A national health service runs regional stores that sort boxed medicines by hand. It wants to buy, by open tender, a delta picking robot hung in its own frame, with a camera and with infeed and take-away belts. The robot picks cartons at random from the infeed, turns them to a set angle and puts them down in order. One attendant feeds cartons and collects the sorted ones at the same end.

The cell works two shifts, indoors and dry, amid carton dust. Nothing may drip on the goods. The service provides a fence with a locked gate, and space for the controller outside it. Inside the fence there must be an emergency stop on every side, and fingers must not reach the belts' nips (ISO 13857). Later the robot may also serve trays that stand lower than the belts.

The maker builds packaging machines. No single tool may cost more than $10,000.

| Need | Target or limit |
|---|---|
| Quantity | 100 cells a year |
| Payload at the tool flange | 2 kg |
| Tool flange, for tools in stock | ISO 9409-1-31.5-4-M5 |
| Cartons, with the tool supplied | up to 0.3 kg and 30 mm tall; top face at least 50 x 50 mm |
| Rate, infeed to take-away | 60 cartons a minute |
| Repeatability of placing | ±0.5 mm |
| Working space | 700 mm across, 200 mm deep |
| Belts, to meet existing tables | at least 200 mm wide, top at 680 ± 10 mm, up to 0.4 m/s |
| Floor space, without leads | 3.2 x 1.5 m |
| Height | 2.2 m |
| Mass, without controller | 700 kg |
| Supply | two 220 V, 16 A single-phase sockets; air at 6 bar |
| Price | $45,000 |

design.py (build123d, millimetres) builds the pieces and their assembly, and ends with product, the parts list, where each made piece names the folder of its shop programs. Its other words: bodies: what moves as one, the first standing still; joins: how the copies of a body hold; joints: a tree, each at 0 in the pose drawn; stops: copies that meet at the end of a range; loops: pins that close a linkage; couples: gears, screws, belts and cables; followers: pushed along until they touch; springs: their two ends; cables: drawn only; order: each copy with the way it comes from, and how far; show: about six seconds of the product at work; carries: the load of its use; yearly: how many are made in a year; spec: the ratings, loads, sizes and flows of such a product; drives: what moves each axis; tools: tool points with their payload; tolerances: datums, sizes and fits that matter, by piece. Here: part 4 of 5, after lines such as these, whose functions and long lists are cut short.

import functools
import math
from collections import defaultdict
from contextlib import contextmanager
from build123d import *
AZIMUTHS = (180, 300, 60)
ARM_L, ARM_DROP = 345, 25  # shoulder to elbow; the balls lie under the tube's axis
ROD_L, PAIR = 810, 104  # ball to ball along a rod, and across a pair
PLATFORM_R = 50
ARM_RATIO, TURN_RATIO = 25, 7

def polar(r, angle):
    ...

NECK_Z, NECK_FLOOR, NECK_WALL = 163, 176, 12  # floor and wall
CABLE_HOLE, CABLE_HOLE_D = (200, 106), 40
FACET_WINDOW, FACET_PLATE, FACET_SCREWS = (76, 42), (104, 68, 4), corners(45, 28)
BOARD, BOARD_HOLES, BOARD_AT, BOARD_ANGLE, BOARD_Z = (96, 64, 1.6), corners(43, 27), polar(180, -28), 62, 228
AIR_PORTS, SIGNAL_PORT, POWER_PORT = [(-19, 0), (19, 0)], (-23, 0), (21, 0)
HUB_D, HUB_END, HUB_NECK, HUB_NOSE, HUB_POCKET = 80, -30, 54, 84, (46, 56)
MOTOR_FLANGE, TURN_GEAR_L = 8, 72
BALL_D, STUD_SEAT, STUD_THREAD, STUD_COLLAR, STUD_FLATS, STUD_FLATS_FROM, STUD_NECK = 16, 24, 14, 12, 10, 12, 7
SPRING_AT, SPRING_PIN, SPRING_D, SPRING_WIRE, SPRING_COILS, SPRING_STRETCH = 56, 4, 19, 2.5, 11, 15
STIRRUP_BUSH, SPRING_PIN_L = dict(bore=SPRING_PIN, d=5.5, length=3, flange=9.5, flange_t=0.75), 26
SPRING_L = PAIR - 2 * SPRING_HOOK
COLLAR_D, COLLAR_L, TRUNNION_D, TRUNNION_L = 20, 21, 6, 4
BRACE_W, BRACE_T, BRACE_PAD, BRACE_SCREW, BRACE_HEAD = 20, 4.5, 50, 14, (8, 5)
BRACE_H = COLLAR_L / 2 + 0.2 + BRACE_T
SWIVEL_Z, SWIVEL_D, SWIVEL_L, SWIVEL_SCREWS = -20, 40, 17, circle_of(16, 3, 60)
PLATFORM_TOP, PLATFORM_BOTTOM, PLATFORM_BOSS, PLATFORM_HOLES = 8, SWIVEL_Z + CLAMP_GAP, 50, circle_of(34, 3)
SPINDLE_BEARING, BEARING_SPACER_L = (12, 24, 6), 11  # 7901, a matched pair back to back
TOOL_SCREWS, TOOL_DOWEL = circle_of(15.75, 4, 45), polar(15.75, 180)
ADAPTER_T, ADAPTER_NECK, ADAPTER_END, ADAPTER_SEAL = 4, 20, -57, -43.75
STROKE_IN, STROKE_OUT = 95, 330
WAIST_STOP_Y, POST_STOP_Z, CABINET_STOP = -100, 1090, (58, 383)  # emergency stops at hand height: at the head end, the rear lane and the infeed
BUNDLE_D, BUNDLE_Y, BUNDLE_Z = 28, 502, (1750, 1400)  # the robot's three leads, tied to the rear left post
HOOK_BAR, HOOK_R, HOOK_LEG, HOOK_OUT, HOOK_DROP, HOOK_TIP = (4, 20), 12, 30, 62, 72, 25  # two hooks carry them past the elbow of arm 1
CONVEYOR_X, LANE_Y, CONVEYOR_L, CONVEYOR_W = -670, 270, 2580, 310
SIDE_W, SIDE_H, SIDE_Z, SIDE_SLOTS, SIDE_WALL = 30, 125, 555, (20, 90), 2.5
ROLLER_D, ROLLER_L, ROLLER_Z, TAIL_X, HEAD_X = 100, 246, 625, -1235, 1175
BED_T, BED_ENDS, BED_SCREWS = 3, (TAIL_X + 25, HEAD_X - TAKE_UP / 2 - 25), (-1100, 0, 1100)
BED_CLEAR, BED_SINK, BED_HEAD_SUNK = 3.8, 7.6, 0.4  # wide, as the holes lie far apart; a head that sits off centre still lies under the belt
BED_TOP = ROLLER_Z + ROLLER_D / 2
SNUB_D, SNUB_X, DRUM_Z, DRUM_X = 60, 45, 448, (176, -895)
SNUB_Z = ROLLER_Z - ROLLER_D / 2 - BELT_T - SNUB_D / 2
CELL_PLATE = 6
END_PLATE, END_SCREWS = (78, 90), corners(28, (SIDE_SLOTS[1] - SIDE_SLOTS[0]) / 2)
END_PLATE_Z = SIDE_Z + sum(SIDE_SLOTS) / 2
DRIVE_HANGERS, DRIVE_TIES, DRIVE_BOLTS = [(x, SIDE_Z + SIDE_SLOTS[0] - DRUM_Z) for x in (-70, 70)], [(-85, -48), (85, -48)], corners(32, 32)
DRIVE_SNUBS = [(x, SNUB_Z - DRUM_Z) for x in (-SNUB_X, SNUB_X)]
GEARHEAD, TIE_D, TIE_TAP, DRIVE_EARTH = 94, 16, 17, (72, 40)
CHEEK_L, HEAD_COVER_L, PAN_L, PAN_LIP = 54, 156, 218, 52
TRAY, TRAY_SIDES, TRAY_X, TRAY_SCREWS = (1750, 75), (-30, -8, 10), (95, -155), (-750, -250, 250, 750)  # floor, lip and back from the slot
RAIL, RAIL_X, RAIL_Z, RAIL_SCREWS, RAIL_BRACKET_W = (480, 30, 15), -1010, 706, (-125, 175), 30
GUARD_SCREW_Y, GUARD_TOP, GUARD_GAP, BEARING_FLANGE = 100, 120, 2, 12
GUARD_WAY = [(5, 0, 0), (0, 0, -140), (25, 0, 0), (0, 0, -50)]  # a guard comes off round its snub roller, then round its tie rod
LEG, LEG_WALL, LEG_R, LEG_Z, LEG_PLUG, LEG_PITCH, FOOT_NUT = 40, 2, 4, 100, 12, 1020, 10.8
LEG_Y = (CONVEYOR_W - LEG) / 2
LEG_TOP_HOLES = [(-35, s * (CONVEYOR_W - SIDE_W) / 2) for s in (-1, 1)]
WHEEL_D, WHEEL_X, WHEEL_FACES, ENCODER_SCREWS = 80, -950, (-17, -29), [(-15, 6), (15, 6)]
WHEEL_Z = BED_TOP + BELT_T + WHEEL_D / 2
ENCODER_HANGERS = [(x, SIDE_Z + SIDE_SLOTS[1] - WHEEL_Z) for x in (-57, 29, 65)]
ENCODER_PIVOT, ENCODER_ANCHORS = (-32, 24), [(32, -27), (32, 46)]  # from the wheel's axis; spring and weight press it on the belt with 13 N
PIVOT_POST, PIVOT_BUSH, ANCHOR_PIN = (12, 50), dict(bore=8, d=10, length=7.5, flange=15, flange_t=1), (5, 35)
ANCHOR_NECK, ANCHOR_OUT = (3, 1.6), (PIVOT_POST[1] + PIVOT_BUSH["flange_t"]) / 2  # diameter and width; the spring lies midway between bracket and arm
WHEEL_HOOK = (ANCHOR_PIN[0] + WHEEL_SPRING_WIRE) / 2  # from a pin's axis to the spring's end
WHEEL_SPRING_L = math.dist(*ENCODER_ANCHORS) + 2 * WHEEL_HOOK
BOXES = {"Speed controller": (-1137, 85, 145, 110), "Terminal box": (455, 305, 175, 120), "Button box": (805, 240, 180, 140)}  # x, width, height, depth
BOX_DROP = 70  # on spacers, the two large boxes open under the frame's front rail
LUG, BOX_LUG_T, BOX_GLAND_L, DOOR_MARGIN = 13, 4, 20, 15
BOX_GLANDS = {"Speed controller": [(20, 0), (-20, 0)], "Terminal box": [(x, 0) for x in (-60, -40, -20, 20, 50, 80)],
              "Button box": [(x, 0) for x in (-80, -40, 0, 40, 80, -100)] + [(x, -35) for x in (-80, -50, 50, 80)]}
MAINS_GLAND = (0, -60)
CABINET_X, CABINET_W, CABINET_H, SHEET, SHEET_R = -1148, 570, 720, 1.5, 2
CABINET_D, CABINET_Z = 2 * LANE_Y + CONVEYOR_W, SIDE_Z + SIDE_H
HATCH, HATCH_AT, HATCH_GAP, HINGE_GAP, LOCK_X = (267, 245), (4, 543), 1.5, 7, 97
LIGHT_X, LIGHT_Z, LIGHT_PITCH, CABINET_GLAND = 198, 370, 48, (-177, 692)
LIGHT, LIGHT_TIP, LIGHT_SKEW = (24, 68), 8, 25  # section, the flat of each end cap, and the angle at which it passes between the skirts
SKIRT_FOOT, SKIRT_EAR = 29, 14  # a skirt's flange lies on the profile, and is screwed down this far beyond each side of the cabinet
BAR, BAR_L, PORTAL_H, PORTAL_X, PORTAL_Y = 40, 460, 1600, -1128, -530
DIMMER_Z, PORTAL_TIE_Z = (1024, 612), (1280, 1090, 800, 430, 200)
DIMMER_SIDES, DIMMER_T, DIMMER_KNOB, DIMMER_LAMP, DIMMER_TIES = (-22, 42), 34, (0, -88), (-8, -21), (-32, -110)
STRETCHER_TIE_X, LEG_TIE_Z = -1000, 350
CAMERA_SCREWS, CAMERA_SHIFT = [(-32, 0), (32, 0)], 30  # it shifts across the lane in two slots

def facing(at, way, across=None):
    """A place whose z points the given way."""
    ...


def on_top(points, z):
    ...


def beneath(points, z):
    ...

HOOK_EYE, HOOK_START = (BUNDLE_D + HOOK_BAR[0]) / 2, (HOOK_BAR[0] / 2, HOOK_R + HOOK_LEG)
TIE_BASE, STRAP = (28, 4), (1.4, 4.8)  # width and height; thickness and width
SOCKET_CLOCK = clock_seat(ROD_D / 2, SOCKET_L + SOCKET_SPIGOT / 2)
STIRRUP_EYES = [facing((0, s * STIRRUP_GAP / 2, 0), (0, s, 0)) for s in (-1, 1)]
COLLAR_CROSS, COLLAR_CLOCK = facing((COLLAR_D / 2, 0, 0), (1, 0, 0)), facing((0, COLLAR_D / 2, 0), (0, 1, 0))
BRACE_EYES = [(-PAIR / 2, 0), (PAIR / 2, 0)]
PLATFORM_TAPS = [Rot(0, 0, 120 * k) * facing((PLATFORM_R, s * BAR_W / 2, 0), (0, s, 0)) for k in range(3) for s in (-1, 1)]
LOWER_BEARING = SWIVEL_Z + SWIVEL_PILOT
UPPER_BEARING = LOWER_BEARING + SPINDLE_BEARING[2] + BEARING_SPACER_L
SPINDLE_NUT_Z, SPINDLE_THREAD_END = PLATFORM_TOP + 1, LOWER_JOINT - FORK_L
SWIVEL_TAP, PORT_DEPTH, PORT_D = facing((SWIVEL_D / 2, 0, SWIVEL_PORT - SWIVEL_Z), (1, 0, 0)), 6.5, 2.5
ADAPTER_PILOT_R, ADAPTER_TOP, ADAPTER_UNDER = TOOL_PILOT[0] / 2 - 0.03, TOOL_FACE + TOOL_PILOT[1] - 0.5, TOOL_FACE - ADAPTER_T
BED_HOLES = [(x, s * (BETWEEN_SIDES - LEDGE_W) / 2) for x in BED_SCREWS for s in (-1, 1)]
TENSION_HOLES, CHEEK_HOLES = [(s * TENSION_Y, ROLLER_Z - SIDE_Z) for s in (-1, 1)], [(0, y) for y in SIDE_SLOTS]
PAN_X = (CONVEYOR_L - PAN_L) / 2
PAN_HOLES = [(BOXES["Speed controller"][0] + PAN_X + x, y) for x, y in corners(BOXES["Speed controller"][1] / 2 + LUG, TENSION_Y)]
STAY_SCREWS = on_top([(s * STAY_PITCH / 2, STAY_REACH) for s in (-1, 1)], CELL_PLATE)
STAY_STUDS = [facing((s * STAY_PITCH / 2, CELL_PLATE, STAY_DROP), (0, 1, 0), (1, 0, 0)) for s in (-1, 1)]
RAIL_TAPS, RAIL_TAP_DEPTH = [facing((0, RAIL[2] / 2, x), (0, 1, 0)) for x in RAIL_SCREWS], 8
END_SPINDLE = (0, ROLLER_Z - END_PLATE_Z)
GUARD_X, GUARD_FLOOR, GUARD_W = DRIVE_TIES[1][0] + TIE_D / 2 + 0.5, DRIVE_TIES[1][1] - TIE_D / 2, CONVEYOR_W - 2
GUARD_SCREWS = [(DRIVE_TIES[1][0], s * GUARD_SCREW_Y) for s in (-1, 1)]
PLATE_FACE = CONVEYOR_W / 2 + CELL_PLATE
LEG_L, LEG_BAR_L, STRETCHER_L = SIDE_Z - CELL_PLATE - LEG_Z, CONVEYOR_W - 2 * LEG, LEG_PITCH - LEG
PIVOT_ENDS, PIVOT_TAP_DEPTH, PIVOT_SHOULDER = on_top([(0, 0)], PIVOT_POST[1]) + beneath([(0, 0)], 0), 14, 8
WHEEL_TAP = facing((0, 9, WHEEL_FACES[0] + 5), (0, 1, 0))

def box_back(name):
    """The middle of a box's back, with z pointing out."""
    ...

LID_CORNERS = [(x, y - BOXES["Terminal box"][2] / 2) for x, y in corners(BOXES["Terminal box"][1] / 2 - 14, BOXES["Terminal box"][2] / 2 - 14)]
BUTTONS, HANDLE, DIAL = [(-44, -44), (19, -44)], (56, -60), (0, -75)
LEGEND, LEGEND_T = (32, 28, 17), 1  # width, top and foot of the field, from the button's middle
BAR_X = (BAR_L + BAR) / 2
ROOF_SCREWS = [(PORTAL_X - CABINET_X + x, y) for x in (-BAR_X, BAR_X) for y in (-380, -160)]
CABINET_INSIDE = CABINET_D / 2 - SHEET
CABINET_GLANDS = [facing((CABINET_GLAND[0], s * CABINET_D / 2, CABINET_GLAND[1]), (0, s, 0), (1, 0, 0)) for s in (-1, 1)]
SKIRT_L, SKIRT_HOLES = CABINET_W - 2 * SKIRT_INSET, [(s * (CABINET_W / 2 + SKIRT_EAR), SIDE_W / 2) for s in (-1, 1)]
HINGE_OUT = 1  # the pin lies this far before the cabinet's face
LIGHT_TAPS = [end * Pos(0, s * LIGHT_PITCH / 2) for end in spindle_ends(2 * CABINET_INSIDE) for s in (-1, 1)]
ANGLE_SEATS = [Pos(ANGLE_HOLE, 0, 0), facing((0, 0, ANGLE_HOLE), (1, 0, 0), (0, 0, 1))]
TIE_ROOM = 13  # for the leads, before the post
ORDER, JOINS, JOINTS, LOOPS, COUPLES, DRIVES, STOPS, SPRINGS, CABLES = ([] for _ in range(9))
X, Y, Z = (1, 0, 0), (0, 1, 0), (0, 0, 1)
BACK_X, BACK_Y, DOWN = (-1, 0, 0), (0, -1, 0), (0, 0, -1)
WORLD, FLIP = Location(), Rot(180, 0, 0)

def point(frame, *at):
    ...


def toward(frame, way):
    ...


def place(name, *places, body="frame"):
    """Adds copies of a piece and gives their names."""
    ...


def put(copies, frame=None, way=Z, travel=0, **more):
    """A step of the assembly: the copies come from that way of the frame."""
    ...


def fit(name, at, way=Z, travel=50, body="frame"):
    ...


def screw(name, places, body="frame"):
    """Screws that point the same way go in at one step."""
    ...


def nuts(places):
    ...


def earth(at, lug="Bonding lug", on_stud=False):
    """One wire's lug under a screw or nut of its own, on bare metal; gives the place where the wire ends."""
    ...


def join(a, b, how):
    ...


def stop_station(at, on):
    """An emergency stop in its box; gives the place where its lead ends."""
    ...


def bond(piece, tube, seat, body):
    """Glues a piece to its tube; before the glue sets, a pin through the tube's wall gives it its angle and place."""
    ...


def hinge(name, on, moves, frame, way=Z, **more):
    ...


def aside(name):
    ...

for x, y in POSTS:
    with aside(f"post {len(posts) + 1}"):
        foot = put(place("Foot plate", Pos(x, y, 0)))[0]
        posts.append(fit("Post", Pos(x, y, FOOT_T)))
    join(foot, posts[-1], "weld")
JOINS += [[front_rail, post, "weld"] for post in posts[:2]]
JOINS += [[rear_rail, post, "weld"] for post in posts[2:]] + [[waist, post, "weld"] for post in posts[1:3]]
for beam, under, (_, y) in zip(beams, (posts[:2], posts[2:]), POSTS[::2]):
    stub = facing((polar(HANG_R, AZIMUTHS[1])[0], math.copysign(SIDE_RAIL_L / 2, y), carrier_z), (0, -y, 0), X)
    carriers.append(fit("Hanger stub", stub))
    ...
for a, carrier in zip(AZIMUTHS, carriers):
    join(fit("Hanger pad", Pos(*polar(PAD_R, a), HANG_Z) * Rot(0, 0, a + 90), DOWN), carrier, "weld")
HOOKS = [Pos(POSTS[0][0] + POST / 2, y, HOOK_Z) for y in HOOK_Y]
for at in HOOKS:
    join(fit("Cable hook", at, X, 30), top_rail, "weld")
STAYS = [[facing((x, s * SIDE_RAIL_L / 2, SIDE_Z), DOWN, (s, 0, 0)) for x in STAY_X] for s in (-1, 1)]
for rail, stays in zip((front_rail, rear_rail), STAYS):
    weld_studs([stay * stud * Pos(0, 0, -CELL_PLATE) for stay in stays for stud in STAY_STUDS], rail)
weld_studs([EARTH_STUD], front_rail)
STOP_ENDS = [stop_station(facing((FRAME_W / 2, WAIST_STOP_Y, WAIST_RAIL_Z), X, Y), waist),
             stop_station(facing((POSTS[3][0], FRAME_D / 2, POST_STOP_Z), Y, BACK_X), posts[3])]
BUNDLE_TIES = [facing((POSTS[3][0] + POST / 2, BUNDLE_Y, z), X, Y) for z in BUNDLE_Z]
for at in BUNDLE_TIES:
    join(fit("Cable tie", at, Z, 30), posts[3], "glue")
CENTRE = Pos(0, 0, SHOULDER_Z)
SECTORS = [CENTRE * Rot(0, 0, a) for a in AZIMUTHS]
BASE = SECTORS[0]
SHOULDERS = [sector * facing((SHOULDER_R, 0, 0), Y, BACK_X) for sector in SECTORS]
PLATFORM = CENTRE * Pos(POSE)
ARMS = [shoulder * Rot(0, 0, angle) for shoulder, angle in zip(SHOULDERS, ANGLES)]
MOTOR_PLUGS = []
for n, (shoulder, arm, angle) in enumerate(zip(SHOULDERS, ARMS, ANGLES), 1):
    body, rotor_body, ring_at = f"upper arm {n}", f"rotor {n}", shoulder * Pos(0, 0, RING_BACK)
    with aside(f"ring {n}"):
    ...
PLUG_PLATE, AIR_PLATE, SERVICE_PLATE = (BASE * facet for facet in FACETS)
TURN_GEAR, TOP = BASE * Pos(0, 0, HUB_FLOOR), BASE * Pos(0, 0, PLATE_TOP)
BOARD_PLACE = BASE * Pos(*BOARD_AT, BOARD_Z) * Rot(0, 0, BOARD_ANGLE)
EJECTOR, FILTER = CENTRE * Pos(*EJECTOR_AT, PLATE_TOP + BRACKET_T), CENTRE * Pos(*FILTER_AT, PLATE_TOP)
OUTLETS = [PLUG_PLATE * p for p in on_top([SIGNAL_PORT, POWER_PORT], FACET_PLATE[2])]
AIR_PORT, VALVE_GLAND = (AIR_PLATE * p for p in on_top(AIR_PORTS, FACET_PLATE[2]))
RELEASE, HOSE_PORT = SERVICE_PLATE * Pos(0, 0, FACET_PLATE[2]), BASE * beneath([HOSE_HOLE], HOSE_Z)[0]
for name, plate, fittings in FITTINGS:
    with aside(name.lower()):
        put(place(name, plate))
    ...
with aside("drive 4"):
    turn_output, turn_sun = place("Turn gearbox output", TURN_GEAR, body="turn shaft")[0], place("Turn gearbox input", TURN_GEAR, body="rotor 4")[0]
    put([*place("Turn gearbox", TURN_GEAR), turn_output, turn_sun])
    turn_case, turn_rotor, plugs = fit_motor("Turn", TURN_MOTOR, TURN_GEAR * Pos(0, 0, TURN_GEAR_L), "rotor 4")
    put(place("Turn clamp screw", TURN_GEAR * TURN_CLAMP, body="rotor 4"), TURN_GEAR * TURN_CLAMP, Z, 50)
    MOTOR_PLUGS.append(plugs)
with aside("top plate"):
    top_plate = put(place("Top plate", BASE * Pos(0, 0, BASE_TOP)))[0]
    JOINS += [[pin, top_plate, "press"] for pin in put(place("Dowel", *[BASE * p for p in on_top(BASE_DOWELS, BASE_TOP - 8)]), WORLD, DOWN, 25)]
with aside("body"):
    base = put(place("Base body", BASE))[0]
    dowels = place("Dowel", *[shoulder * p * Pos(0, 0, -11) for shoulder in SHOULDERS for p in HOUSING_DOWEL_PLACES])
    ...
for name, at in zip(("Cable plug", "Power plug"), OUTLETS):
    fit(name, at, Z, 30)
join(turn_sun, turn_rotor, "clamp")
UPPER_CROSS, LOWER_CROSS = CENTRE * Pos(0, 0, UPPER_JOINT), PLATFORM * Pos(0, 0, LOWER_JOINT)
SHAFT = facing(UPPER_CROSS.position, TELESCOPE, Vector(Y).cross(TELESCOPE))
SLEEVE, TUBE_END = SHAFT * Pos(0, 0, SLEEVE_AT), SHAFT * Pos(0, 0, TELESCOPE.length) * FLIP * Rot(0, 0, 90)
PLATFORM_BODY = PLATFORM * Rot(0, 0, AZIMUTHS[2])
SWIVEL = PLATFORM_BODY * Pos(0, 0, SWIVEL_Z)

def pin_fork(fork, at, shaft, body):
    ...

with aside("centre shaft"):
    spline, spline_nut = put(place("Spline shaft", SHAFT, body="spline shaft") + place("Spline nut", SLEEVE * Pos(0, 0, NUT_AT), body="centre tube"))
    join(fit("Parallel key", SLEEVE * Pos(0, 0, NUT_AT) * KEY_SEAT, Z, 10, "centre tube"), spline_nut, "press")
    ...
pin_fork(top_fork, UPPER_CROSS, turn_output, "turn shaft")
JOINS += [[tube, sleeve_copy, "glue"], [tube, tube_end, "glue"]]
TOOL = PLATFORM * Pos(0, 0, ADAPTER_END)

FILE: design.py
with aside("adapter"):
    adapter = put(place("Cup adapter", PLATFORM, body="spindle"))[0]
    fit("O-ring", PLATFORM * Pos(0, 0, ADAPTER_SEAL), Z, 10, "spindle")
    join(fit("Tool dowel", PLATFORM * Pos(*TOOL_DOWEL, ADAPTER_UNDER), Z, 15, "spindle"), adapter, "press")
with aside("platform"):
    platform, inner_rings = put(place("Platform", PLATFORM_BODY, body="platform"))[0], []
    for z in (UPPER_BEARING, LOWER_BEARING):
        if z == LOWER_BEARING:
            fit("Bearing spacer", PLATFORM * Pos(0, 0, z + SPINDLE_BEARING[2]), DOWN, 30, "platform")
            fit("Inner spacer", PLATFORM * Pos(0, 0, z + SPINDLE_BEARING[2]), DOWN, 30, "spindle")
        at = PLATFORM * Pos(0, 0, z)
        outer, inner = put(place("Spindle bearing outer", at, body="platform") + place("Spindle bearing inner", at, body="spindle"), WORLD, DOWN, 35)
        inner_rings.append(inner)
        join(outer, platform, "press")  # push fits, clamped by the swivel and the nut
    put(["@swivel"], WORLD, DOWN, 20)
    screw("Swivel screw", [PLATFORM_BODY * p for p in on_top(SWIVEL_SCREWS, PLATFORM_TOP)], "platform")
    spindle = fit("Spindle", PLATFORM, DOWN, 90, "spindle")
    JOINS += [[inner, spindle, "press"] for inner in inner_rings]
    fit("Shim", PLATFORM * Pos(0, 0, UPPER_BEARING + SPINDLE_BEARING[2]), Z, 40, "spindle")
    fit("Lock nut", PLATFORM * Pos(0, 0, SPINDLE_NUT_Z), Z, 40, "spindle")
    put(["@adapter"], WORLD, DOWN, 20)
    screw("Tool screw", [PLATFORM * p for p in beneath(TOOL_SCREWS, ADAPTER_UNDER)], "spindle")
    put(place("Cup holder", TOOL, body="spindle") + place("Suction cup", TOOL, body="spindle"), WORLD, DOWN, 20)
    for tap in PLATFORM_TAPS:
        fit("Ball stud", PLATFORM_BODY * tap * Pos(0, 0, STUD_SEAT) * FLIP, DOWN, 20, "platform")
put(["@platform"], WORLD, DOWN, 40)
pin_fork(spindle_fork, LOWER_CROSS * FLIP, spindle, "spindle")
hinge("axis 4", "frame", "turn shaft", UPPER_CROSS)
hinge("rotor 4", "frame", "rotor 4", TURN_GEAR * Pos(0, 0, TURN_GEAR_L))
COUPLES.append({"follows": "rotor 4", "drive": "axis 4", "ratio": TURN_RATIO, "between": [turn_sun, turn_output], "unit": True})
DRIVES.append({"joint": "axis 4", "by": [turn_case, turn_rotor], "rated": 3.9, "peak": 7.8, "speed": 1500, "brake": False})  # what the ball spline bears
hinge("upper joint a", "turn shaft", "upper cross", UPPER_CROSS, X, range=[-45, 45])
hinge("upper joint b", "upper cross", "spline shaft", UPPER_CROSS, Y, range=[-45, 45])
JOINTS.append({"name": "telescope", "type": "slide", "on": "spline shaft", "moves": "centre tube", "at": point(SLEEVE), "axis": toward(SHAFT, Z),
               "range": [-STROKE_IN, STROKE_OUT]})
STOPS += [{"joint": "telescope", "at": -STROKE_IN, "between": [cushions[0], shaft_fork]}, {"joint": "telescope", "at": STROKE_OUT, "between": [spline_nut, cushions[1]]}]
hinge("lower joint", "centre tube", "lower cross", LOWER_CROSS, Y, range=[-45, 45])
LOOPS += [{"between": ["lower cross", "spindle"], "at": point(LOWER_CROSS, x, 0, 0), "axis": X} for x in (-13, 13)]  # one for each ear

# Forearms: z of a rod runs from the elbow to the platform, y is square to the pair. Arms and rods cure in jigs that hold their balls and cups.
RODS = []
for n, (arm, azimuth) in enumerate(zip(ARMS, AZIMUTHS), 1):
    across = Vector(toward(arm, Z))
    elbow, wrist = Vector(point(arm, -ARM_L, -ARM_DROP, 0)), Vector(point(PLATFORM, *polar(PLATFORM_R, azimuth), 0))
    along = (wrist - elbow).normalized()
    normal = along.cross(across).normalized()
    sockets = {}
    for side, s in (("a", -1), ("b", 1)):
        body, rod = f"rod {n}{side}", facing(elbow + across * (s * PAIR / 2), along, normal.cross(along) * -s)
        with aside(body):
            tube = put(place("Forearm rod", rod, body=body))[0]
            collar_at = rod * facing((0, 0, ROD_L / 2), Y, Z)
            bond(fit("Brace collar", collar_at, X, ROD_L / 2, body), tube, collar_at * COLLAR_CLOCK, body)
            for end, at in (("upper", rod), ("lower", rod * Pos(0, 0, ROD_L) * FLIP)):
                socket = fit("Rod socket", at, DOWN, 40, body)
                bond(socket, tube, at * SOCKET_CLOCK, body)
                join(fit("Socket liner", at * facing((0, 0, 0), X), Z, 25, body), socket, "stake")
                sockets[side, end] = socket, at
        put([f"@{body}"], path=[list(across * (9 * s)), list(normal * 150)])
        JOINTS.append({"name": f"elbow {n}{side}", "type": "ball", "on": f"upper arm {n}", "moves": body, "at": point(rod), "axis": list(across)})
        if (n, side) == (1, "a"):
            JOINTS.append({"name": "wrist 1a", "type": "ball", "on": body, "moves": "platform", "at": point(rod, 0, 0, ROD_L), "axis": list(across)})
        else:
            LOOPS.append({"between": [body, "platform"], "at": point(rod, 0, 0, ROD_L), "axis": list(across), "type": "ball"})
        RODS.append(rod)
    for end, distance in (("upper", SPRING_AT), ("lower", ROD_L - SPRING_AT)):
        at, hooks = facing(elbow + along * distance, normal, across), []
        for side, s in (("a", -1), ("b", 1)):
            body, pivot = f"{end} stirrup {n}{side}", at * Pos(s * PAIR / 2, 0)
            bail = facing(pivot.position, normal.cross(across) * s, across * -s)
            with aside(body):
                stirrup = put(place("Spring stirrup", bail, body=body))[0]
                for eye in STIRRUP_EYES:
                    join(fit("Stirrup bush", bail * eye, DOWN, 5, body), stirrup, "press")
            put([f"@{body}"], bail, X, 30)
            join(fit("Spring pin", pivot * Pos(0, 0, -SPRING_PIN_L / 2), Z, 30, f"rod {n}{side}"), sockets[side, end][0], "press")
            hinge(body, f"rod {n}{side}", body, pivot, range=[-42, 42])
            hooks.append([body, point(at, s * SPRING_L / 2, 0, 0)])
        SPRINGS.append({"copy": fit("Rod spring", at * facing((-SPRING_L / 2, 0, 0), X, Y), Y, 30, f"rod {n}a"), "from": hooks[0], "to": hooks[1]})
    body, at = f"brace {n}", facing(elbow + along * ROD_L / 2, normal, across)
    for half in (at, at * Rot(0, 180, 0)):
        fit("Brace half", half, Z, 30, body)
    for half in (at, at * Rot(0, 180, 0)):
        screw("Brace screw", [half * Pos(BRACE_SCREW, 0, BRACE_H - BRACE_HEAD[1])], body)
    hinge(body, f"rod {n}a", body, at * Pos(BRACE_EYES[0]), range=[-42, 42])
    LOOPS += [{"between": [body, f"rod {n}b"], "at": point(at, *BRACE_EYES[1], s * (COLLAR_L + TRUNNION_L) / 2), "axis": list(normal)} for s in (-1, 1)]  # one for each trunnion
hinge("spindle", "platform", "spindle", PLATFORM)


# Conveyors


def slot_nuts(bar, seats, travel):
    """Slid in from the bar's end; a seat's x runs along the slot."""
    put(place("Slot nut", *seats), bar, Z, travel)


def slot_screws(seats, name="Slot screw", grip=CELL_PLATE):
    screw(name, [seat * Pos(0, 0, grip) for seat in seats])


LANES = [Pos(CONVEYOR_X, s * LANE_Y, 0) for s in (-1, 1)]
FRONT = facing((CONVEYOR_X, -LANE_Y - CONVEYOR_W / 2, 0), BACK_Y, X)  # the front lane's outer face: y up, z toward the viewer
BRACKET_AT = FRONT * Pos(WHEEL_X, WHEEL_Z)
ENCODER = BRACKET_AT * Pos(0, 0, -PIVOT_POST[1] - PIVOT_BUSH["flange_t"])
BOX_AT = {name: FRONT * Pos(BOXES[name][0], SIDE_Z - BOX_DROP) for name in ("Terminal box", "Button box")}
BOX_SEATS = [at * facing((s * (BOXES[name][1] / 2 + LUG), BOX_DROP, -SIDE_W / 2), BACK_Y, X) for name, at in BOX_AT.items() for s in (-1, 1)]
ENCODER_SEATS = [BRACKET_AT * p for p in on_top(ENCODER_HANGERS, 0)]
CABINET = Pos(CABINET_X, 0, CABINET_Z)
SKIRTS = [CABINET * Rot(0, 0, half_turn) * Pos(0, -CABINET_D / 2) for half_turn in (0, 180)]
SKIRT_SEATS = [[skirt * p for p in on_top(SKIRT_HOLES, 0)] for skirt in SKIRTS]
GEARMOTORS, LANE_EARTHS, SPEED_AT, TRAYS = [], [], [], []


def fit_encoder():
    """The wheel rides on the front belt, on a sprung arm."""
    arm_at, pivot, body = ENCODER * Pos(0, 0, -CELL_PLATE), BRACKET_AT * Pos(ENCODER_PIVOT) * FLIP, "encoder arm"
    hooks = [BRACKET_AT * Pos(*at, -ANCHOR_OUT) for at in ENCODER_ANCHORS]
    with aside("encoder arm"):
        arm = put(place("Encoder arm", arm_at, body=body))[0]
        join(fit("Pivot bush", ENCODER * Pos(ENCODER_PIVOT) * FLIP, DOWN, 15, body), arm, "press")
        join(fit("Anchor pin", arm_at * Pos(ENCODER_ANCHORS[1]), Z, 15, body), arm, "press")
        put(place("Encoder shaft", ENCODER, body="measuring wheel") + place("Belt encoder", ENCODER, body=body), ENCODER, Z, 50)
        screw("Encoder screw", [ENCODER * p for p in beneath(ENCODER_SCREWS, -CELL_PLATE)], body)
    with aside("encoder"):
        bracket = put(place("Encoder bracket", BRACKET_AT))[0]
        join(fit("Anchor pin", BRACKET_AT * Pos(*ENCODER_ANCHORS[0], CELL_PLATE) * FLIP, Z, 15), bracket, "press")
        fit("Pivot post", pivot, Z, 20)
        slot_screws([pivot * FLIP])
        put(["@encoder arm"], pivot, Z, 70)
        fit("Pivot screw", pivot * Pos(0, 0, PIVOT_POST[1]), Z, 30)
        wheel = fit("Measuring wheel", ENCODER, DOWN, 40, "measuring wheel")
        fit("Set screw", ENCODER * WHEEL_TAP, Z, 45, "measuring wheel")
        coil = facing(point(hooks[0], 0, -WHEEL_HOOK, 0), Z, X)
        SPRINGS.append({"copy": fit("Wheel spring", coil, X, 30), "from": ["frame", point(coil)], "to": [body, point(coil, 0, 0, WHEEL_SPRING_L)]})
    hinge(body, "frame", body, pivot * Pos(0, 0, PIVOT_POST[1] + PIVOT_SHOULDER / 2), DOWN, range=[-6, 6])
    hinge("measuring wheel", body, "measuring wheel", ENCODER)
    return wheel


FOLLOWERS = [{"joint": "encoder arm", "between": [fit_encoder(), "Front belt-1"], "toward": -1}]
for n, (lane, drum_x, tray_x, belt_name) in enumerate(zip(LANES, DRUM_X, TRAY_X, ("Front belt", "Rear belt")), 1):
    outward = -1 if n == 1 else 1
    faces = {s: lane * facing((0, s * CONVEYOR_W / 2, 0), (0, s, 0), (-s, 0, 0)) for s in (outward, -outward)}
    end_plates = {s: face * Pos(-s * TAIL_X, END_PLATE_Z) for s, face in faces.items()}
    drive_plates = {s: face * Pos(-s * drum_x, DRUM_Z) for s, face in faces.items()}
    cheeks = {s: face * Pos(-s * (CONVEYOR_L - CHEEK_L) / 2, SIDE_Z) for s, face in faces.items()}
    head_at = lane * facing((CONVEYOR_L / 2, 0, SIDE_Z), X, Y)
    pans = [lane * Rot(0, 0, half_turn) * Pos(-PAN_X, 0, SIDE_Z) for half_turn in (0, 180)]
    pan_seats = [pan * p for pan in pans for p in beneath(PAN_HOLES, 0)]
    TRAYS.append(faces[-outward] * Pos(outward * tray_x, SIDE_Z + SIDE_SLOTS[1]))
    tray_seats = [TRAYS[-1] * Pos(x, 0) for x in TRAY_SCREWS]
    rail_seats = [faces[1] * Pos(-RAIL_X - x, SIDE_Z + SIDE_SLOTS[1]) for x in RAIL_SCREWS if n == 1]
    trestles = [lane * Pos(k * LEG_PITCH, 0, 0) for k in (-1, 0, 1)]
    leg_tops = [trestle * Rot(0, 0, half_turn) for trestle, half_turn in zip(trestles, (0, 0, 180))]
    leg_seats = [top * p for top in leg_tops for p in beneath(LEG_TOP_HOLES, SIDE_Z)]
    stays = STAYS[n - 1]
    stay_seats = [stay * seat * Pos(0, 0, -CELL_PLATE) for stay in stays for seat in STAY_SCREWS]
    drum_at = lane * facing((drum_x, 0, DRUM_Z), (0, outward, 0), (-outward, 0, 0))
    gearmotor_at = drum_at * Pos(0, 0, -PLATE_FACE) * FLIP
    drum_body, wheels = f"drum {n}", []
    for s in faces:
        side = lane * facing((0, s * CONVEYOR_W / 2, SIDE_Z), (-s, 0, 0), (0, -s, 0))
        seats = [plate * Pos(at) for plate, points in ((end_plates[s], END_SCREWS), (drive_plates[s], DRIVE_HANGERS), (cheeks[s], CHEEK_HOLES)) for at in points]
        seats += [seat for seat in leg_seats + pan_seats if (seat.position.Y - lane.position.Y) * s > 0]
        seats += tray_seats + rail_seats if s != outward else stay_seats + SKIRT_SEATS[n - 1] + (ENCODER_SEATS + BOX_SEATS if n == 1 else [])
        with aside(f"side {n} {s}"):
            profile = put(place("Side profile" if s < 0 else "Far side profile", side))[0]
            slot_nuts(side, seats, CONVEYOR_L)
            join(fit("Side cap", side * Pos(SIDE_W / 2, 0) * Rot(0, 180 * (s < 0), 0) * Pos(0, 0, CONVEYOR_L / 2), Z, 20), profile, "press")
    with aside(f"head {n}"):
        head = put(place("Head plate", head_at))[0]
        JOINS += [[fit("Head cheek", cheek, Z, 20), head, "weld"] for cheek in cheeks.values()]
        join(fit("Head cover", lane * facing((CONVEYOR_L / 2 + CELL_PLATE, 0, SIDE_Z + SIDE_H), Z, Y), Z, 20), head, "weld")
    with aside(f"legs {n}"):
        bars = []
        for trestle, leg_top in zip(trestles, leg_tops):
            if bars:
                stretcher = fit("Stretcher", trestle * facing((-LEG_PITCH + LEG / 2, 0, LEG_Z + LEG / 2), X, Y), Z, 30)
            bars.append(fit("Leg bar", trestle * facing((0, -LEG_BAR_L / 2, LEG_Z + LEG / 2), Y, X), X, 30))
            JOINS += [[stretcher, bar, "weld"] for bar in bars[-2:] if len(bars) > 1]
            legs = [fit("Leg", trestle * Pos(0, y, LEG_Z), (0, y / LEG_Y, 0), 30) for y in (-LEG_Y, LEG_Y)]
            top = fit("Leg top", leg_top * Pos(0, 0, SIDE_Z - CELL_PLATE), Z, 30)
            for leg, y in zip(legs, (-LEG_Y, LEG_Y)):
                JOINS += [[leg, other, "weld"] for other in (bars[-1], top, fit("Leg plug", trestle * Pos(0, y, LEG_Z - LEG_PLUG), DOWN, 30))]
        feet = [trestle * Pos(0, y) for trestle in trestles for y in (-LEG_Y, LEG_Y)]
        put(place("Foot nut", *[at * Pos(0, 0, LEG_Z - LEG_PLUG - FOOT_NUT) for at in feet]), WORLD, DOWN, 30)
        put(place("Levelling foot", *feet), WORLD, DOWN, 60)
    with aside(f"conveyor {n}"):
        put([f"@side {n} {outward}"])
        for kind, x in (("End", TAIL_X), ("Head", HEAD_X)):
            at, body = lane * facing((x, 0, ROLLER_Z), Y, X), f"roller {n}.{len(wheels) + 1}"
            wheels.append((body, put(place(f"{kind} roller", at, body=body) + place(f"{kind} spindle", at), WORLD, (0, -outward, 0), 50)[0], at, False))
        put([f"@side {n} {-outward}"], WORLD, (0, -outward, 0), 50)
        fit("Belt bed", lane * Pos(0, 0, BED_TOP - BED_T), Z, 30)
        screw("Bed screw", [lane * p for p in on_top(BED_HOLES, BED_TOP - BED_HEAD_SUNK)])
        for plate in end_plates.values():
            fit("End plate", plate, Z, 30)
            slot_screws([plate * Pos(x, y) for x, y in END_SCREWS])
            screw("Spindle bolt", [plate * Pos(*END_SPINDLE, CELL_PLATE)])
        for x in (-SNUB_X, SNUB_X):
            at, body = lane * facing((drum_x + x, 0, SNUB_Z), Y, X), f"roller {n}.{len(wheels) + 1}"
            wheels.append((body, put(place("Snub roller", at, body=body) + place("Snub spindle", at), WORLD, DOWN, 80)[0], at, True))
        drum = fit("Drive drum", drum_at, Z, 400, drum_body)
        belt_copy = put(place(belt_name, lane), in_place="threaded")[0]  # and finger-spliced there
        put(place("Tie rod", *[drum_at * Pos(x, y) for x, y in DRIVE_TIES]), WORLD, DOWN, 40)
        for s, plate in drive_plates.items():
            fit("Bearing plate" if s == outward else "Drive plate", plate, Z, 90)
            slot_screws([plate * Pos(x, y) for x, y in DRIVE_HANGERS])
            screw("Tie bolt", [plate * p for p in on_top(DRIVE_TIES + DRIVE_SNUBS, CELL_PLATE)])
        put([f"@head {n}"], WORLD, X, 190)
        for cheek in cheeks.values():
            slot_screws([cheek * Pos(at) for at in CHEEK_HOLES])
        screw("Tension screw", [head_at * p for p in on_top(TENSION_HOLES, CELL_PLATE)])  # the belt's pull loads them, and their patch keeps the setting
        bearing_at = drum_at * Pos(0, 0, PLATE_FACE)
        # Two grub screws of the insert lock it on the journal
        join(put(place("Bearing insert", bearing_at, body=drum_body) + place("Flange bearing", bearing_at), bearing_at, Z, 50)[0], drum, "press")
        screw("Bearing bolt", [bearing_at * p for p in on_top(DRIVE_BOLTS, BEARING_FLANGE)])
        put(place("Bearing nut", *[bearing_at * p for p in beneath(DRIVE_BOLTS, -CELL_PLATE)]), bearing_at, DOWN, 20)
        gearmotor = put(place("Belt gearmotor", gearmotor_at) + place("Gearmotor output", gearmotor_at, body=drum_body), gearmotor_at, Z, 90)
        screw("Gearhead bolt", [gearmotor_at * p for p in on_top(DRIVE_BOLTS, GEARHEAD)])
        LANE_EARTHS.append(earth(drive_plates[-outward] * Pos(*DRIVE_EARTH, CELL_PLATE)))
        for guard_at in (lane * Pos(drum_x, 0, DRUM_Z) * Rot(0, 0, half_turn) for half_turn in (0, 180)):
            put(place("Drum guard", guard_at), path=[toward(guard_at, move) for move in GUARD_WAY])
            screw("Guard screw", [guard_at * p for p in beneath(GUARD_SCREWS, GUARD_FLOOR - SHEET)])
        put([f"@legs {n}"], WORLD, DOWN, 550)
        slot_screws(leg_seats)
        put(place("Nip pan", *[pan * Pos(0, 0, -SHEET) for pan in pans]), WORLD, DOWN, PAN_LIP + 10)
        SPEED_AT.append(faces[outward] * Pos(-outward * BOXES["Speed controller"][0], SIDE_Z - SHEET))
        shared = pan_seats[:2] if n == 1 else pan_seats[2:4]  # these screws hold the speed controller too
        slot_screws([seat for seat in pan_seats if seat not in shared], "Cabinet screw", SHEET)
        put(place("Speed controller", SPEED_AT[-1]), path=[[0, 0, -30], [0, outward * 250, 0]])
        slot_screws(shared, grip=SHEET + BOX_LUG_T)
        fit("Speed dial", SPEED_AT[-1] * Pos(DIAL))
        fit("Cable tray", TRAYS[-1], Z, 30)
        slot_screws(tray_seats, "Cabinet screw", SHEET)
        if n == 1:
            put(place("Box spacer", *BOX_SEATS), WORLD, BACK_Y, 50)
            for name, at in BOX_AT.items():
                fit(name, at, Z, 250)
            slot_screws(BOX_SEATS, "Box bolt", BOX_DROP + BOX_LUG_T)
            fit("Terminal lid", BOX_AT["Terminal box"], Z, 20)
            screw("Box screw", [BOX_AT["Terminal box"] * p for p in on_top(LID_CORNERS, 2)])
            fit("Box handle", BOX_AT["Button box"] * Pos(*HANDLE, 1))
            for name, at in zip(("Start button", "Stop button"), BUTTONS):
                fit("Legend holder", BOX_AT["Button box"] * Pos(*at, 1))
                fit(name, BOX_AT["Button box"] * Pos(*at, 1 + LEGEND_T))
            put(["@encoder"], WORLD, Z, 120)
            slot_screws(ENCODER_SEATS)
            put(place("Rail bracket", *rail_seats), WORLD, Y, 20)
            slot_screws(rail_seats)
            rail_at = lane * facing((RAIL_X, (CONVEYOR_W - RAIL[2]) / 2, RAIL_Z), X, DOWN)
            guide = fit("Guide rail", rail_at, BACK_X, 40)
            slot_screws([rail_at * tap for tap in RAIL_TAPS])
            join(fit("Rail cap", rail_at * Pos(0, 0, -RAIL[0] / 2) * FLIP, Z, 20), guide, "press")
    put([f"@conveyor {n}"], WORLD, BACK_X, 1600)
    put(place("Conveyor stay", *stays), path=[[0, -outward * 20, 0], [0, 0, -100]])  # once the lane is levelled and lined up with the robot
    nuts([stay * stud for stay in stays for stud in STAY_STUDS])
    slot_screws(stay_seats)
    GEARMOTORS.append(gearmotor_at)
    hinge(f"belt {n}", "frame", drum_body, lane * facing((drum_x, 0, DRUM_Z), Y))
    DRIVES.append({"joint": f"belt {n}", "by": gearmotor, "rated": 9, "peak": 14, "speed": 520, "brake": False})
    for body, wheel, at, crossed in wheels:
        hinge(body, "frame", body, at)
        COUPLES.append({"follows": body, "drive": f"belt {n}", "between": [wheel, drum], "belt": belt_copy, **({"crossed": True} if crossed else {})})

# Vision cabinet and portal
PORTAL = Pos(PORTAL_X, PORTAL_Y, 0)
CABINET_FRONT = CABINET * facing((0, -CABINET_D / 2, 0), BACK_Y, X)
HATCH_PLACE = CABINET_FRONT * Pos(HATCH_AT)
HINGE, LOCK = HATCH_PLACE * Pos((HINGE_GAP - HATCH[0]) / 2, 0, HINGE_OUT), HATCH_PLACE * Pos(LOCK_X, 0)
LIGHTS = [CABINET * facing((x, 0, LIGHT_Z), BACK_Y, X) for x in (-LIGHT_X, LIGHT_X)]
CAMERA, (LIGHT_GLAND, CAMERA_GLAND) = CABINET * Pos(0, -LANE_Y, CABINET_H - SHEET), (CABINET * at for at in CABINET_GLANDS)
with aside("cabinet"):
    hood = put(place("Cabinet hood", CABINET))[0]
    sides = [fit("Cabinet side", CABINET * facing((s * (CABINET_W / 2 - SHEET), 0, 0), (s, 0, 0), (0, s, 0))) for s in (-1, 1)]
    JOINS += [[piece, hood, "weld"] for piece in sides + [fit("Cabinet skirt", skirt, DOWN, 20) for skirt in SKIRTS]]
    hatch_stop = fit("Hatch stop", HATCH_PLACE * Pos(10, -HATCH[1] / 2 - 5, -2 * SHEET), DOWN, 30)
    leaves = put(place("Hinge fixed leaf", HINGE) + place("Hinge moving leaf", HINGE, body="hatch"), HINGE, DOWN, 30)
    hatch = fit("Hatch", HATCH_PLACE * Pos(0, 0, -SHEET), Z, 30, "hatch")
    JOINS += [[hatch_stop, hood, "weld"], [leaves[0], hood, "weld"], [leaves[1], hatch, "weld"]]  # spot welds
    lock = put(place("Lock body", LOCK, body="hatch") + place("Lock plug", LOCK, body="lock"), LOCK, Z, 30)
    fit("Lock ring", LOCK * Pos(0, 0, -SHEET) * FLIP, Z, 30, "hatch")
    fit("Lock tongue", LOCK, DOWN, 30, "lock")
    screw("Tongue screw", [LOCK * Pos(0, 0, -18.1) * FLIP], "lock")
    for at in (LIGHT_GLAND, CAMERA_GLAND):
        fit("Gland", at)
        fit("Gland nut", at * Pos(0, 0, -SHEET) * FLIP, Z, 60)
    fit("Camera", CAMERA, DOWN, CABINET_H)
    screw("Cabinet screw", [CAMERA * p for p in on_top(CAMERA_SCREWS, SHEET)])
    for s, at in zip((-1, 1), LIGHTS):
        put(place("Bar light", at), turn={"at": point(at, -s * LIGHT_TIP / 2, 0, CABINET_INSIDE), "axis": list(Z), "angle": s * LIGHT_SKEW},
            path=[[0, SKIRT_FOOT + LIGHT_TIP, 0], [0, 0, -420]])
    for taps in (LIGHT_TAPS[:2], LIGHT_TAPS[2:]):
        screw("Cabinet screw", [light * tap * Pos(0, 0, SHEET) for light in LIGHTS for tap in taps])
    STOP_ENDS.append(stop_station(CABINET * facing((-CABINET_W / 2, *CABINET_STOP), BACK_X, BACK_Y), sides[0]))
hinge("hatch", "frame", "hatch", HINGE, BACK_Y, range=[0, 122.6], after={"lock": 90}, holds_by="hand")
hinge("lock", "hatch", "lock", LOCK, holds_by=lock)  # the plug turns a quarter, between stops inside the lock
STOPS.append({"joint": "hatch", "at": 0, "between": [hatch, hatch_stop]})

ROOF_Z, REACH = CABINET_Z + CABINET_H, BAR / 2 + BAR_L
PORTAL_BARS = {
    "left post": PORTAL * Pos(-BAR_X, 0), "right post": PORTAL * Pos(BAR_X, 0),
    **{name: PORTAL * facing((-BAR_L / 2, y, z), X, Y)
       for name, y, z in (("top bar", 0, PORTAL_H - BAR / 2), ("sill", 0, BAR / 2), ("rear sill", REACH - 2 * BAR, BAR / 2))},
    **{f"{side} {name}": PORTAL * facing((s * BAR_X, BAR / 2, z), Y, X) for side, s in (("left", -1), ("right", 1))
       for name, z in (("foot", BAR / 2), ("arm", ROOF_Z + BAR / 2))},
}
CORNERS = []  # the bar along a bracket's x, the bar along its z, and its place
for side, s in (("left", -1), ("right", 1)):
    inward = (-s, 0, 0)
    CORNERS += [("top bar", f"{side} post", PORTAL * facing((s * BAR_L / 2, 0, PORTAL_H - BAR), DOWN, inward)),
                ("sill", f"{side} post", PORTAL * facing((s * BAR_L / 2, 0, BAR), Z, inward)),
                (f"{side} foot", f"{side} post", PORTAL * facing((s * BAR_X, BAR / 2, BAR), Z, Y)),
                (f"{side} arm", f"{side} post", PORTAL * facing((s * BAR_X, BAR / 2, ROOF_Z), DOWN, Y)),
                ("rear sill", f"{side} foot", PORTAL * facing((s * BAR_L / 2, REACH - 2.5 * BAR, BAR / 2), BACK_Y, inward))]
DIMMERS = [PORTAL * facing((-BAR_X, -BAR / 2, z), BACK_Y, X) for z in DIMMER_Z]
ROOF_SEATS = [CABINET * facing((x, y, CABINET_H), DOWN, Y) for x, y in ROOF_SCREWS]
PORTAL_SEATS = defaultdict(list, {"left post": [at * Rot(0, 0, 90) for at in DIMMERS], "left arm": ROOF_SEATS[:2], "right arm": ROOF_SEATS[2:]})
for *bars, at in CORNERS:
    for bar, seat in zip(bars, ANGLE_SEATS):
        PORTAL_SEATS[bar].append(at * seat)
for name, at in PORTAL_BARS.items():
    with aside(name):
        bar = put(place("Portal post" if "post" in name else "Portal bar", at))[0]
        slot_nuts(at, PORTAL_SEATS[name], PORTAL_H if "post" in name else BAR_L)
        if "post" in name:
            join(fit("Post cap", at * Pos(0, 0, PORTAL_H), Z, 20), bar, "press")

with aside("portal"):
    put(["@left post"])
    for name, way in (("top bar", X), ("sill", X), ("right post", X), ("left foot", Y), ("right foot", Y), ("left arm", Y), ("right arm", Y), ("rear sill", Y)):
        put([f"@{name}"], WORLD, way, 120)
    for *_, at in CORNERS:
        fit("Corner bracket", at, (0.6, 0, 0.8), 40)
        for seat in ANGLE_SEATS:
            slot_screws([at * seat])
    dimmers = put(place("Dimmer", *DIMMERS), WORLD, BACK_Y, 30)
    slot_screws(DIMMERS)
    put(["@cabinet"], path=[[0, 0, -20], [0, 600, 0]])
    put(place("Cabinet screw", *[seat * Pos(0, 0, SHEET) for seat in ROOF_SEATS]), path=[[0, 0, -CABINET_H - 30], [0, 900, 0]])
put(["@portal"], WORLD, BACK_Y, 1100)
slot_screws(SKIRT_SEATS[0] + SKIRT_SEATS[1], "Skirt screw", SHEET)
POST_TIES = [PORTAL_BARS["left post"] * Pos(0, 0, z) for z in PORTAL_TIE_Z]
JOINS += [[tie, "Portal post-1", "tie"] for tie in put(place("Post tie", *POST_TIES), in_place="tied")]
for dimmer, z in zip(dimmers, DIMMER_Z):
    JOINS += [[tie, dimmer, "tie"] for tie in put(place("Dimmer tie", *[PORTAL_BARS["left post"] * Pos(0, 0, z + drop) for drop in DIMMER_TIES]), in_place="tied")]
STRETCHER_TIE = facing((STRETCHER_TIE_X, -LANE_Y, LEG_Z + LEG / 2), X, Y)
LEG_TIE = LANES[0] * Pos(LEG_PITCH, LEG_Y, LEG_TIE_Z) * Rot(0, 0, 180)
JOINS += [[tie, on, "tie"] for tie, on in zip(put(place("Leg tie", STRETCHER_TIE, LEG_TIE), in_place="tied"), ("Stretcher-1", "Leg-6"))]


# Cables and hoses; their ties in the base, along arm and frame, and in the trays are left out
# Supply: 220 V AC, 16 A breaker, to the controller in its own cabinet; its safety relay takes the power off all drives and both belts, and drops the brakes.
# Safety loop, 24 V on two channels over the stop lead: the four stop buttons are in series in the switch box, the three outside it each by a lead of 4 x 0.5 mm2.
# Motor rail, 311 V pulses from the four amplifiers through the power plug (500 V, 13 A lasting; 12 phases and earth on its 14 poles): 4 x 0.75 mm2 to each motor;
# arm motors 4.8 A rated and 13 A peak, axis 4 1.6 A and 3 A. The signal plug is of another size and thread, and carries nothing above 24 V, on 16 of its 19 poles.
# Encoder rail, 5 V 0.8 A from the amplifiers through the signal plug: one shielded cable to each of the four encoders, which count their turns without a battery.
# 24 V 2 A through the signal plug to the brake board (J1): three brakes of 0.4 A on J2 to J4, worked by a contact of the safety relay or, over the board's fuse, by the release button on J5.
# 24 V 0.1 A from a controller output through the signal plug: the vacuum valve. Air, 6 bar: red line, filter, ejector; vacuum: blue tube, two bulkhead unions, hose, swivel, spindle, cup.
# Conveyors, 220 V AC 2 A: mains lead, 6 A breaker and RCD, start and stop button; then for each lane a contactor, which the controller works over the stop lead,
# and a speed controller, which reads its own gearmotor's tacho. The robot picks from the front belt, by its encoder; it puts down on the rear one at fixed places.
# The rear belt's motor is wired to turn the other way. The controller stops the front belt before an item that it wants leaves the robot's reach.
# Terminal box, 24 V 3 A: belt encoder, camera, two dimmers and their lights; its data lead takes the encoder's pulses and the camera's pictures to the controller.
# Earth: from the power plug to the base's screw; from three terminals of the switch box's rail, 4 mm2 each, to the screw of each conveyor and to the frame's stud.
# Between the lanes, signals lie in the front tray and mains in the rear one.
RUBBER, RED, BLUE, PALE, EARTH = "black rubber", "#d8301e plastic", "#1f55c0 plastic", "#b9b9b4 plastic", "#9ab52a plastic"


def via(frame, at=(0, 0, 0), way=Z, body="frame"):
    return [body, point(frame, *at), toward(frame, Vector(way).normalized())]


def cable(d, finish, *stations):
    """A station that is only a point of the cell takes its way from its neighbours."""
    points = [Vector(s[1] if isinstance(s[0], str) else s) for s in stations]
    ways = [None, *(((b - a).normalized() + (c - b).normalized()).normalized() for a, b, c in zip(points, points[1:], points[2:])), None]
    CABLES.append({"d": d, "finish": finish, "through": [s if isinstance(s[0], str) else via(WORLD, s, way) for s, way in zip(stations, ways)]})


def round_the_motor(r, z, first, last):
    return [via(BASE, (*polar(r, a), z), (*polar(1, a - 90), 0)) for a in range(first, last - 1, -60)]


def down_to_motor(k, x, y, z, plug):
    """Through the hole in the housing's roof, back along the motor and into its plug."""
    u, t, reach = CABLE_HOLE[0] + x, CABLE_HOLE[1] + y, (SECTORS[k].inverse() * plug).position.Y
    return [via(SECTORS[k], (u, t, NECK_FLOOR + 4), DOWN), via(SECTORS[k], (u, t, z + 30), DOWN), via(SECTORS[k], (u, t + 30, z), Y),
            via(SECTORS[k], (u, reach - 32, z), Y), via(plug, (-x / 3, 0, 0), DOWN)]


def from_outlet(which, k):
    """The leads leave the back of a socket side by side on a circle: six from the signal socket, five from the power socket."""
    x, y = polar(8.5, 72 * k - 108) if which else polar(5.6, 60 * k - 120)
    return [via(OUTLETS[which], (x, y, -14), DOWN), via(OUTLETS[which], (1.3 * x, 1.3 * y + 3, -45), DOWN)]


BOARD_PLUGS = [(-26, 22), (-26, -22), (0, -22), (26, -22), (26, 22)]  # J1 to J5
BOARD_ENDS = [BOARD_PLACE * p for p in on_top(BOARD_PLUGS, BOARD[2])]
for k, plugs in enumerate(MOTOR_PLUGS[:3]):
    for which, d, x, z in ((1, 7, -10, 94), (0, 5, 10, 110)):
        level, r = 236 + 12 * k + 22 * (1 - which), 85 + 14 * which
        ring = [point(BASE, 175, 105 - 20 * which, level - 12), *round_the_motor(r, level, -30, 90 - 120 * (3 - k)),
                point(SECTORS[k], 130, 100, level - 4)] if k else [point(BASE, 228 + x, 112 + 6 * which, 214)]
        cable(d, "#d9701e plastic" if which else RUBBER, *from_outlet(which, k), *ring, *down_to_motor(k, x, 0, z, plugs[1 - which]))
    ring = [*round_the_motor(118, 272 + 6 * k, -30 if k == 2 else -90, 90 - 120 * (3 - k)), point(SECTORS[k], 130, 108, 250)] if k else [point(BASE, 185, 20, 268),
        point(BASE, 198, 105, 232)]
    cable(4, PALE, via(BOARD_ENDS[k + 1]), via(BOARD_ENDS[k + 1], (0, 0, 16)), *ring, *down_to_motor(k, 0, 11, 102, plugs[0]))
for which, d, plug in zip((1, 0), (6, 5), MOTOR_PLUGS[3]):
    cable(d, "#d9701e plastic" if which else RUBBER, *from_outlet(which, 3), point(BASE, 170, 130, 232), point(plug, 60, 0, 75), via(plug, way=DOWN))
cable(4, PALE, *from_outlet(0, 5), point(BASE, 205, 100, 226), point(BASE, 160, -20, 275), via(BOARD_ENDS[0], (0, 0, 18), DOWN), via(BOARD_ENDS[0], way=DOWN))
cable(4, PALE, via(RELEASE, (0, 0, -26), DOWN), point(SECTORS[2], 205, 115, 216), point(SECTORS[2], 150, 130, 262), via(BOARD_ENDS[4], (0, 0, 22), DOWN),
      via(BOARD_ENDS[4], way=DOWN))
cable(4, RUBBER, *from_outlet(0, 4), point(BASE, 170, 150, 240), point(BASE, 0, 170, 262), point(SECTORS[1], 150, 60, 245), via(VALVE_GLAND, (0, 0, -50)),
      via(VALVE_GLAND, (0, 0, 24)), point(VALVE_GLAND, -12, 2, 60), point(CENTRE, 335, -262, 240), point(EJECTOR, -26, -48, 24), via(EJECTOR, (-27, -15, 30), Y))
cable(3, EARTH, *from_outlet(1, 4), point(BASE, 228, 146, 222), via(BODY_EARTH, (0, 0, 22), DOWN), via(BODY_EARTH, way=DOWN))

# Air and vacuum
BUNDLE = {8: (6, 4), 10: (-6, 4), 12: (0, -7)}  # by diameter: where each of the three lies in a hook or tie


def past_the_arm(d):
    """From before arm 1 through the two hooks, and down the rear left post through its ties."""
    u, v = BUNDLE[d]
    hooks = [via(at, (HOOK_OUT + HOOK_EYE + u, 0, v - HOOK_DROP), Y) for at in HOOKS]
    return [*hooks, (u - 630, 390, 1800 + v), *[via(at, (v, 0, TIE_BASE[1] + BUNDLE_D / 2 + u), BACK_Y) for at in BUNDLE_TIES]]


def backwards(stations):
    return [[s[0], s[1], [-v for v in s[2]]] if isinstance(s[0], str) else s for s in stations[::-1]]


AIR_END = facing((-975, 740, 12), (0, -1, 0))
fit("Air coupling", AIR_END, DOWN, 30)
cable(8, RED, via(AIR_END, (0, 0, 50)), (-950, 540, 14), (-840, 440, 70), (-790, 440, 400), (-690, 438, 690), (-612, 440, 990), *backwards(past_the_arm(8)),
      (-560, -146, 1738), (-470, -140, 1730), (-390, -150, 1775), (-200, -315, 1790), (0, -345, 1784), (120, -315, 1782), (215, -235, 1775), (275, -150, 1768),
      (350, -80, 1760), (470, -95, 1725), (492, -135, 1690), via(FILTER, (36, 0, -62), BACK_X))
cable(6, BLUE, via(FILTER, (-36, 0, -62), BACK_X), point(FILTER, -62, -24, -60), point(FILTER, -30, -56, -56), point(FILTER, 44, -40, -30), point(FILTER, 56, -20, 10),
      point(EJECTOR, 100, 50, 34), point(EJECTOR, 26, 52, 16), via(EJECTOR, (0, 24, 14), BACK_Y))
cable(6, BLUE, via(EJECTOR, (0, 24, 38), Y), point(EJECTOR, 30, 62, 48), point(EJECTOR, 140, 70, 48), point(EJECTOR, 168, 40, 0), point(EJECTOR, 130, 14, -44),
      point(AIR_PORT, 0, 4, 70), via(AIR_PORT, (0, 0, 20), DOWN))
cable(6, BLUE, via(AIR_PORT, (0, 0, -20), DOWN), point(SECTORS[1], 205, 108, 216), point(SECTORS[1], 150, 150, 258), via(HOSE_PORT, (0, 0, -42)), via(HOSE_PORT, (0, 0, -20)))
cable(6, "#18181a plastic", via(HOSE_PORT, (0, 0, 20)), via(HOSE_PORT, (0, 0, 36)), via(SHOULDERS[2], (30, 70, -70), (0.1, -1, 0.2)),
      via(ARMS[2], (0, -10, -52), (-1, -0.3, 0.1), "upper arm 3"),
      via(ARMS[2], (-HUB_NOSE, 0, HUB_END - 4), BACK_X, "upper arm 3"),
      *[via(ARMS[2], (-110 - 40 * k, *polar(-30, 90 - 45 * k)), (-1, *polar(0.55, 180 - 45 * k)), "upper arm 3") for k in range(1, 5)],
      via(ARMS[2], (-360, -25, 80), (0, -1, 0.2), "upper arm 3"),
      via(RODS[5], (-10.2, 0, 110), Z, "rod 3b"), via(RODS[5], (-15, 0, ROD_L / 2), Z, "rod 3b"), via(RODS[5], (-10.2, 0, ROD_L - 130), Z, "rod 3b"),
      via(PLATFORM_BODY, (75, 72, -8), (-0.2, -0.4, -0.9), "platform"), via(PLATFORM_BODY, (60, 22, -32), (-0.3, -1, 0), "platform"),
      via(SWIVEL * SWIVEL_TAP, (0, 0, 12), DOWN, "platform"))

# From the base's plugs to the controller, and the plugs' dust caps
COIL = [(-450, -258, 1705), (-484, -240, 1750), (-450, -215, 1790), (-410, -200, 1765), (-420, -190, 1722), (-490, -180, 1712), (-570, -165, 1722)]
for outlet, name, end_at, d, x in zip(OUTLETS, ("Cable plug", "Power plug"), ((-930, 760, 15), (-880, 760, 18.5)), (10, 12), (0, 14)):
    end = facing(end_at, BACK_Y)
    fit(name, end, DOWN, 30)
    loop = COIL if x else [(-480, -205, 1694), (-570, -180, 1738)]
    cable(d, RUBBER, via(outlet, (0, 0, 92)), *loop, *past_the_arm(d), (-640 + x, 460, 990), (-690 + x, 454, 690), (-775 + x, 456, 400), (-815 + x, 460, 80),
          (end.position.X, 560, 22), via(end, (0, 0, 92), DOWN))
for name, (x, _), at in (("Dust cap", SIGNAL_PORT, facing((-322, -150, 104), (0.5, 0.3, 0.8))), ("Power cap", POWER_PORT, facing((-324, -188, 136), (-0.3, 0.4, 0.87)))):
    put(place(name, CENTRE * at), WORLD, BACK_X, 60)
    cable(1, "steel", via(PLUG_PLATE, (x, -26, FACET_PLATE[2])), via(CENTRE * at, way=DOWN))


# The cell's wiring


def glands(name, at):
    return [at * box_back(name) * Pos(*gland, BOX_GLAND_L) for gland in BOX_GLANDS[name]]


TERMINALS, SWITCHES = (glands(name, at) for name, at in BOX_AT.items())
SPEEDS = [glands("Speed controller", at) for at in SPEED_AT]
MOTOR_ENDS = [at * facing((195, 0, GEARHEAD / 2), X) for at in GEARMOTORS]
TRAY_FLOOR = SIDE_Z + SIDE_SLOTS[1] + TRAY_SIDES[0] + SHEET


def in_tray(y, first, last, layer=0):
    """Up through the window at x = first, along the tray, and down through the window at last; at the tray's open end it does the same."""
    s, z = math.copysign(1, last - first), TRAY_FLOOR + 9 + 8 * layer
    return [(first - 70 * s, y, z - 85), (first - 15 * s, y, z - 22), via(WORLD, (first + 60 * s, y, z), (s, 0, 0)), via(WORLD, (last - 60 * s, y, z), (s, 0, 0)),
            (last + 15 * s, y, z - 22), (last + 70 * s, y, z - 85)]


def to_terminals(k):
    """From the portal's foot through the tie under the stretcher, up before the middle leg and along the front tray."""
    y = -8 * k
    return [(-1300, y - 470, 100), (-1180, y - 340, 72), via(STRETCHER_TIE, (y + 8, -(LEG + TIE_ROOM) / 2, 0)), (-860, y - 315, 88), (-775 + y, -340, 200), (-775 + y, -170, 420),
            *in_tray(y - 83, -575, -325), (-262 + 20 * k, -170, 420), via(TERMINALS[k], way=DOWN)]


def tied(ties, x):
    """Down the front of the portal's left post."""
    return [via(tie, (x, -BAR / 2 - TIE_ROOM / 2, 0), DOWN) for tie in ties]


cable(5, RUBBER, via(ENCODER, (0, 0, 45), body="encoder arm"), (-1620, -480, 700), (-1560, -470, 630), (-1440, -480, 590), (-1415, -500, 400), (-1400, -490, 200),
      *to_terminals(0))
# The lower dimmer's output is looped through the upper one, and the second light through the first
cable(4, RUBBER, via(DIMMERS[1], (26, -12, 18), Y), *backwards(tied(POST_TIES[2:3], 12)), via(DIMMERS[0], (26, -118, 18), Y))
cable(6, RUBBER, via(DIMMERS[0], (26, -12, 18), Y), *backwards(tied(POST_TIES[:2], 6)), (-1374, -557, 1380), (-1358, -562, 1425), via(LIGHT_GLAND, (0, 0, 45), DOWN),
      via(LIGHT_GLAND, (0, 0, -14), DOWN), via(LIGHTS[0], (0, 34, 300), BACK_Y))
cable(4, RUBBER, via(LIGHTS[0], (12, 10, 400), X), via(LIGHTS[1], (-12, 10, 400), X))
for x, dimmer in enumerate(DIMMERS):
    fall = [] if x else [*tied(POST_TIES[2:3], 0), (-1392, -598, 640), (-1396, -602, 510)]
    cable(6, RUBBER, via(dimmer, (8, -118, 18), BACK_Y), *fall, *tied(POST_TIES[3:], 8 * x - 4), (-1345, -562, 135 + 8 * x), *to_terminals(x + 1))
cable(5, PALE, via(CAMERA, (0, 22, -40), Y), point(CABINET, -90, 100, 690), via(CAMERA_GLAND, (0, 0, -30)), via(CAMERA_GLAND, (0, 0, 26)), (-1340, 490, 1300), (-1400, 445, 700), (-1430, 440, 420),
      (-1500, 280, 320), (-1490, 40, 275), (-1360, -65, 310), (-1245, -75, 490), *in_tray(-75, -1075, -325), (-215, -160, 430), via(TERMINALS[3], way=DOWN))
TRAY_END = CONVEYOR_X + TRAY_X[1] - TRAY[0] / 2 - 50
cable(8, RUBBER, via(SWITCHES[1]), (90, -60, 420), *in_tray(61, -75, TRAY_END), (-1830, -90, 500), via(SPEEDS[0][0], way=DOWN))
cable(8, RUBBER, via(SWITCHES[2]), (130, -40, 420), *in_tray(79, -75, TRAY_END), (-1832, 170, 500), via(SPEEDS[1][0], way=DOWN))
cable(8, RUBBER, via(SPEEDS[0][1], way=Z), (-1850, -90, 480), *in_tray(70, TRAY_END, -325), (-215, 0, 470), via(MOTOR_ENDS[0], way=DOWN))
cable(8, RUBBER, via(SPEEDS[1][1], way=Z), (-1800, 200, 460), (-1840, 100, 450), via(MOTOR_ENDS[1], way=DOWN))
cable(8, RUBBER, via(SWITCHES[5]), (10, -200, 455), (-110, -200, 455), via(TERMINALS[5], way=DOWN))
MAINS_END = facing((-1150, 800, 26), (0, -1, 0))
fit("Mains plug", MAINS_END, DOWN, 30)
cable(16, RUBBER, via(BOX_AT["Button box"] * box_back("Button box"), (*MAINS_GLAND, BOX_GLAND_L)), (115, 10, 465), *in_tray(93, -75, -1325), (-1460, 20, 400),
      (-1560, 20, 320), (-1560, 110, 250), (-1450, 200, 215), (-1230, 230, 200), (-1260, 340, 165), (-1480, 400, 170), (-1400, 500, 90), (-1190, 560, 25),
      via(MAINS_END, (0, 0, 130), DOWN))
SMALL_PLUGS = {"Data plug": 22, "Stop plug": 16}  # the data lead and the stop lead, to the controller
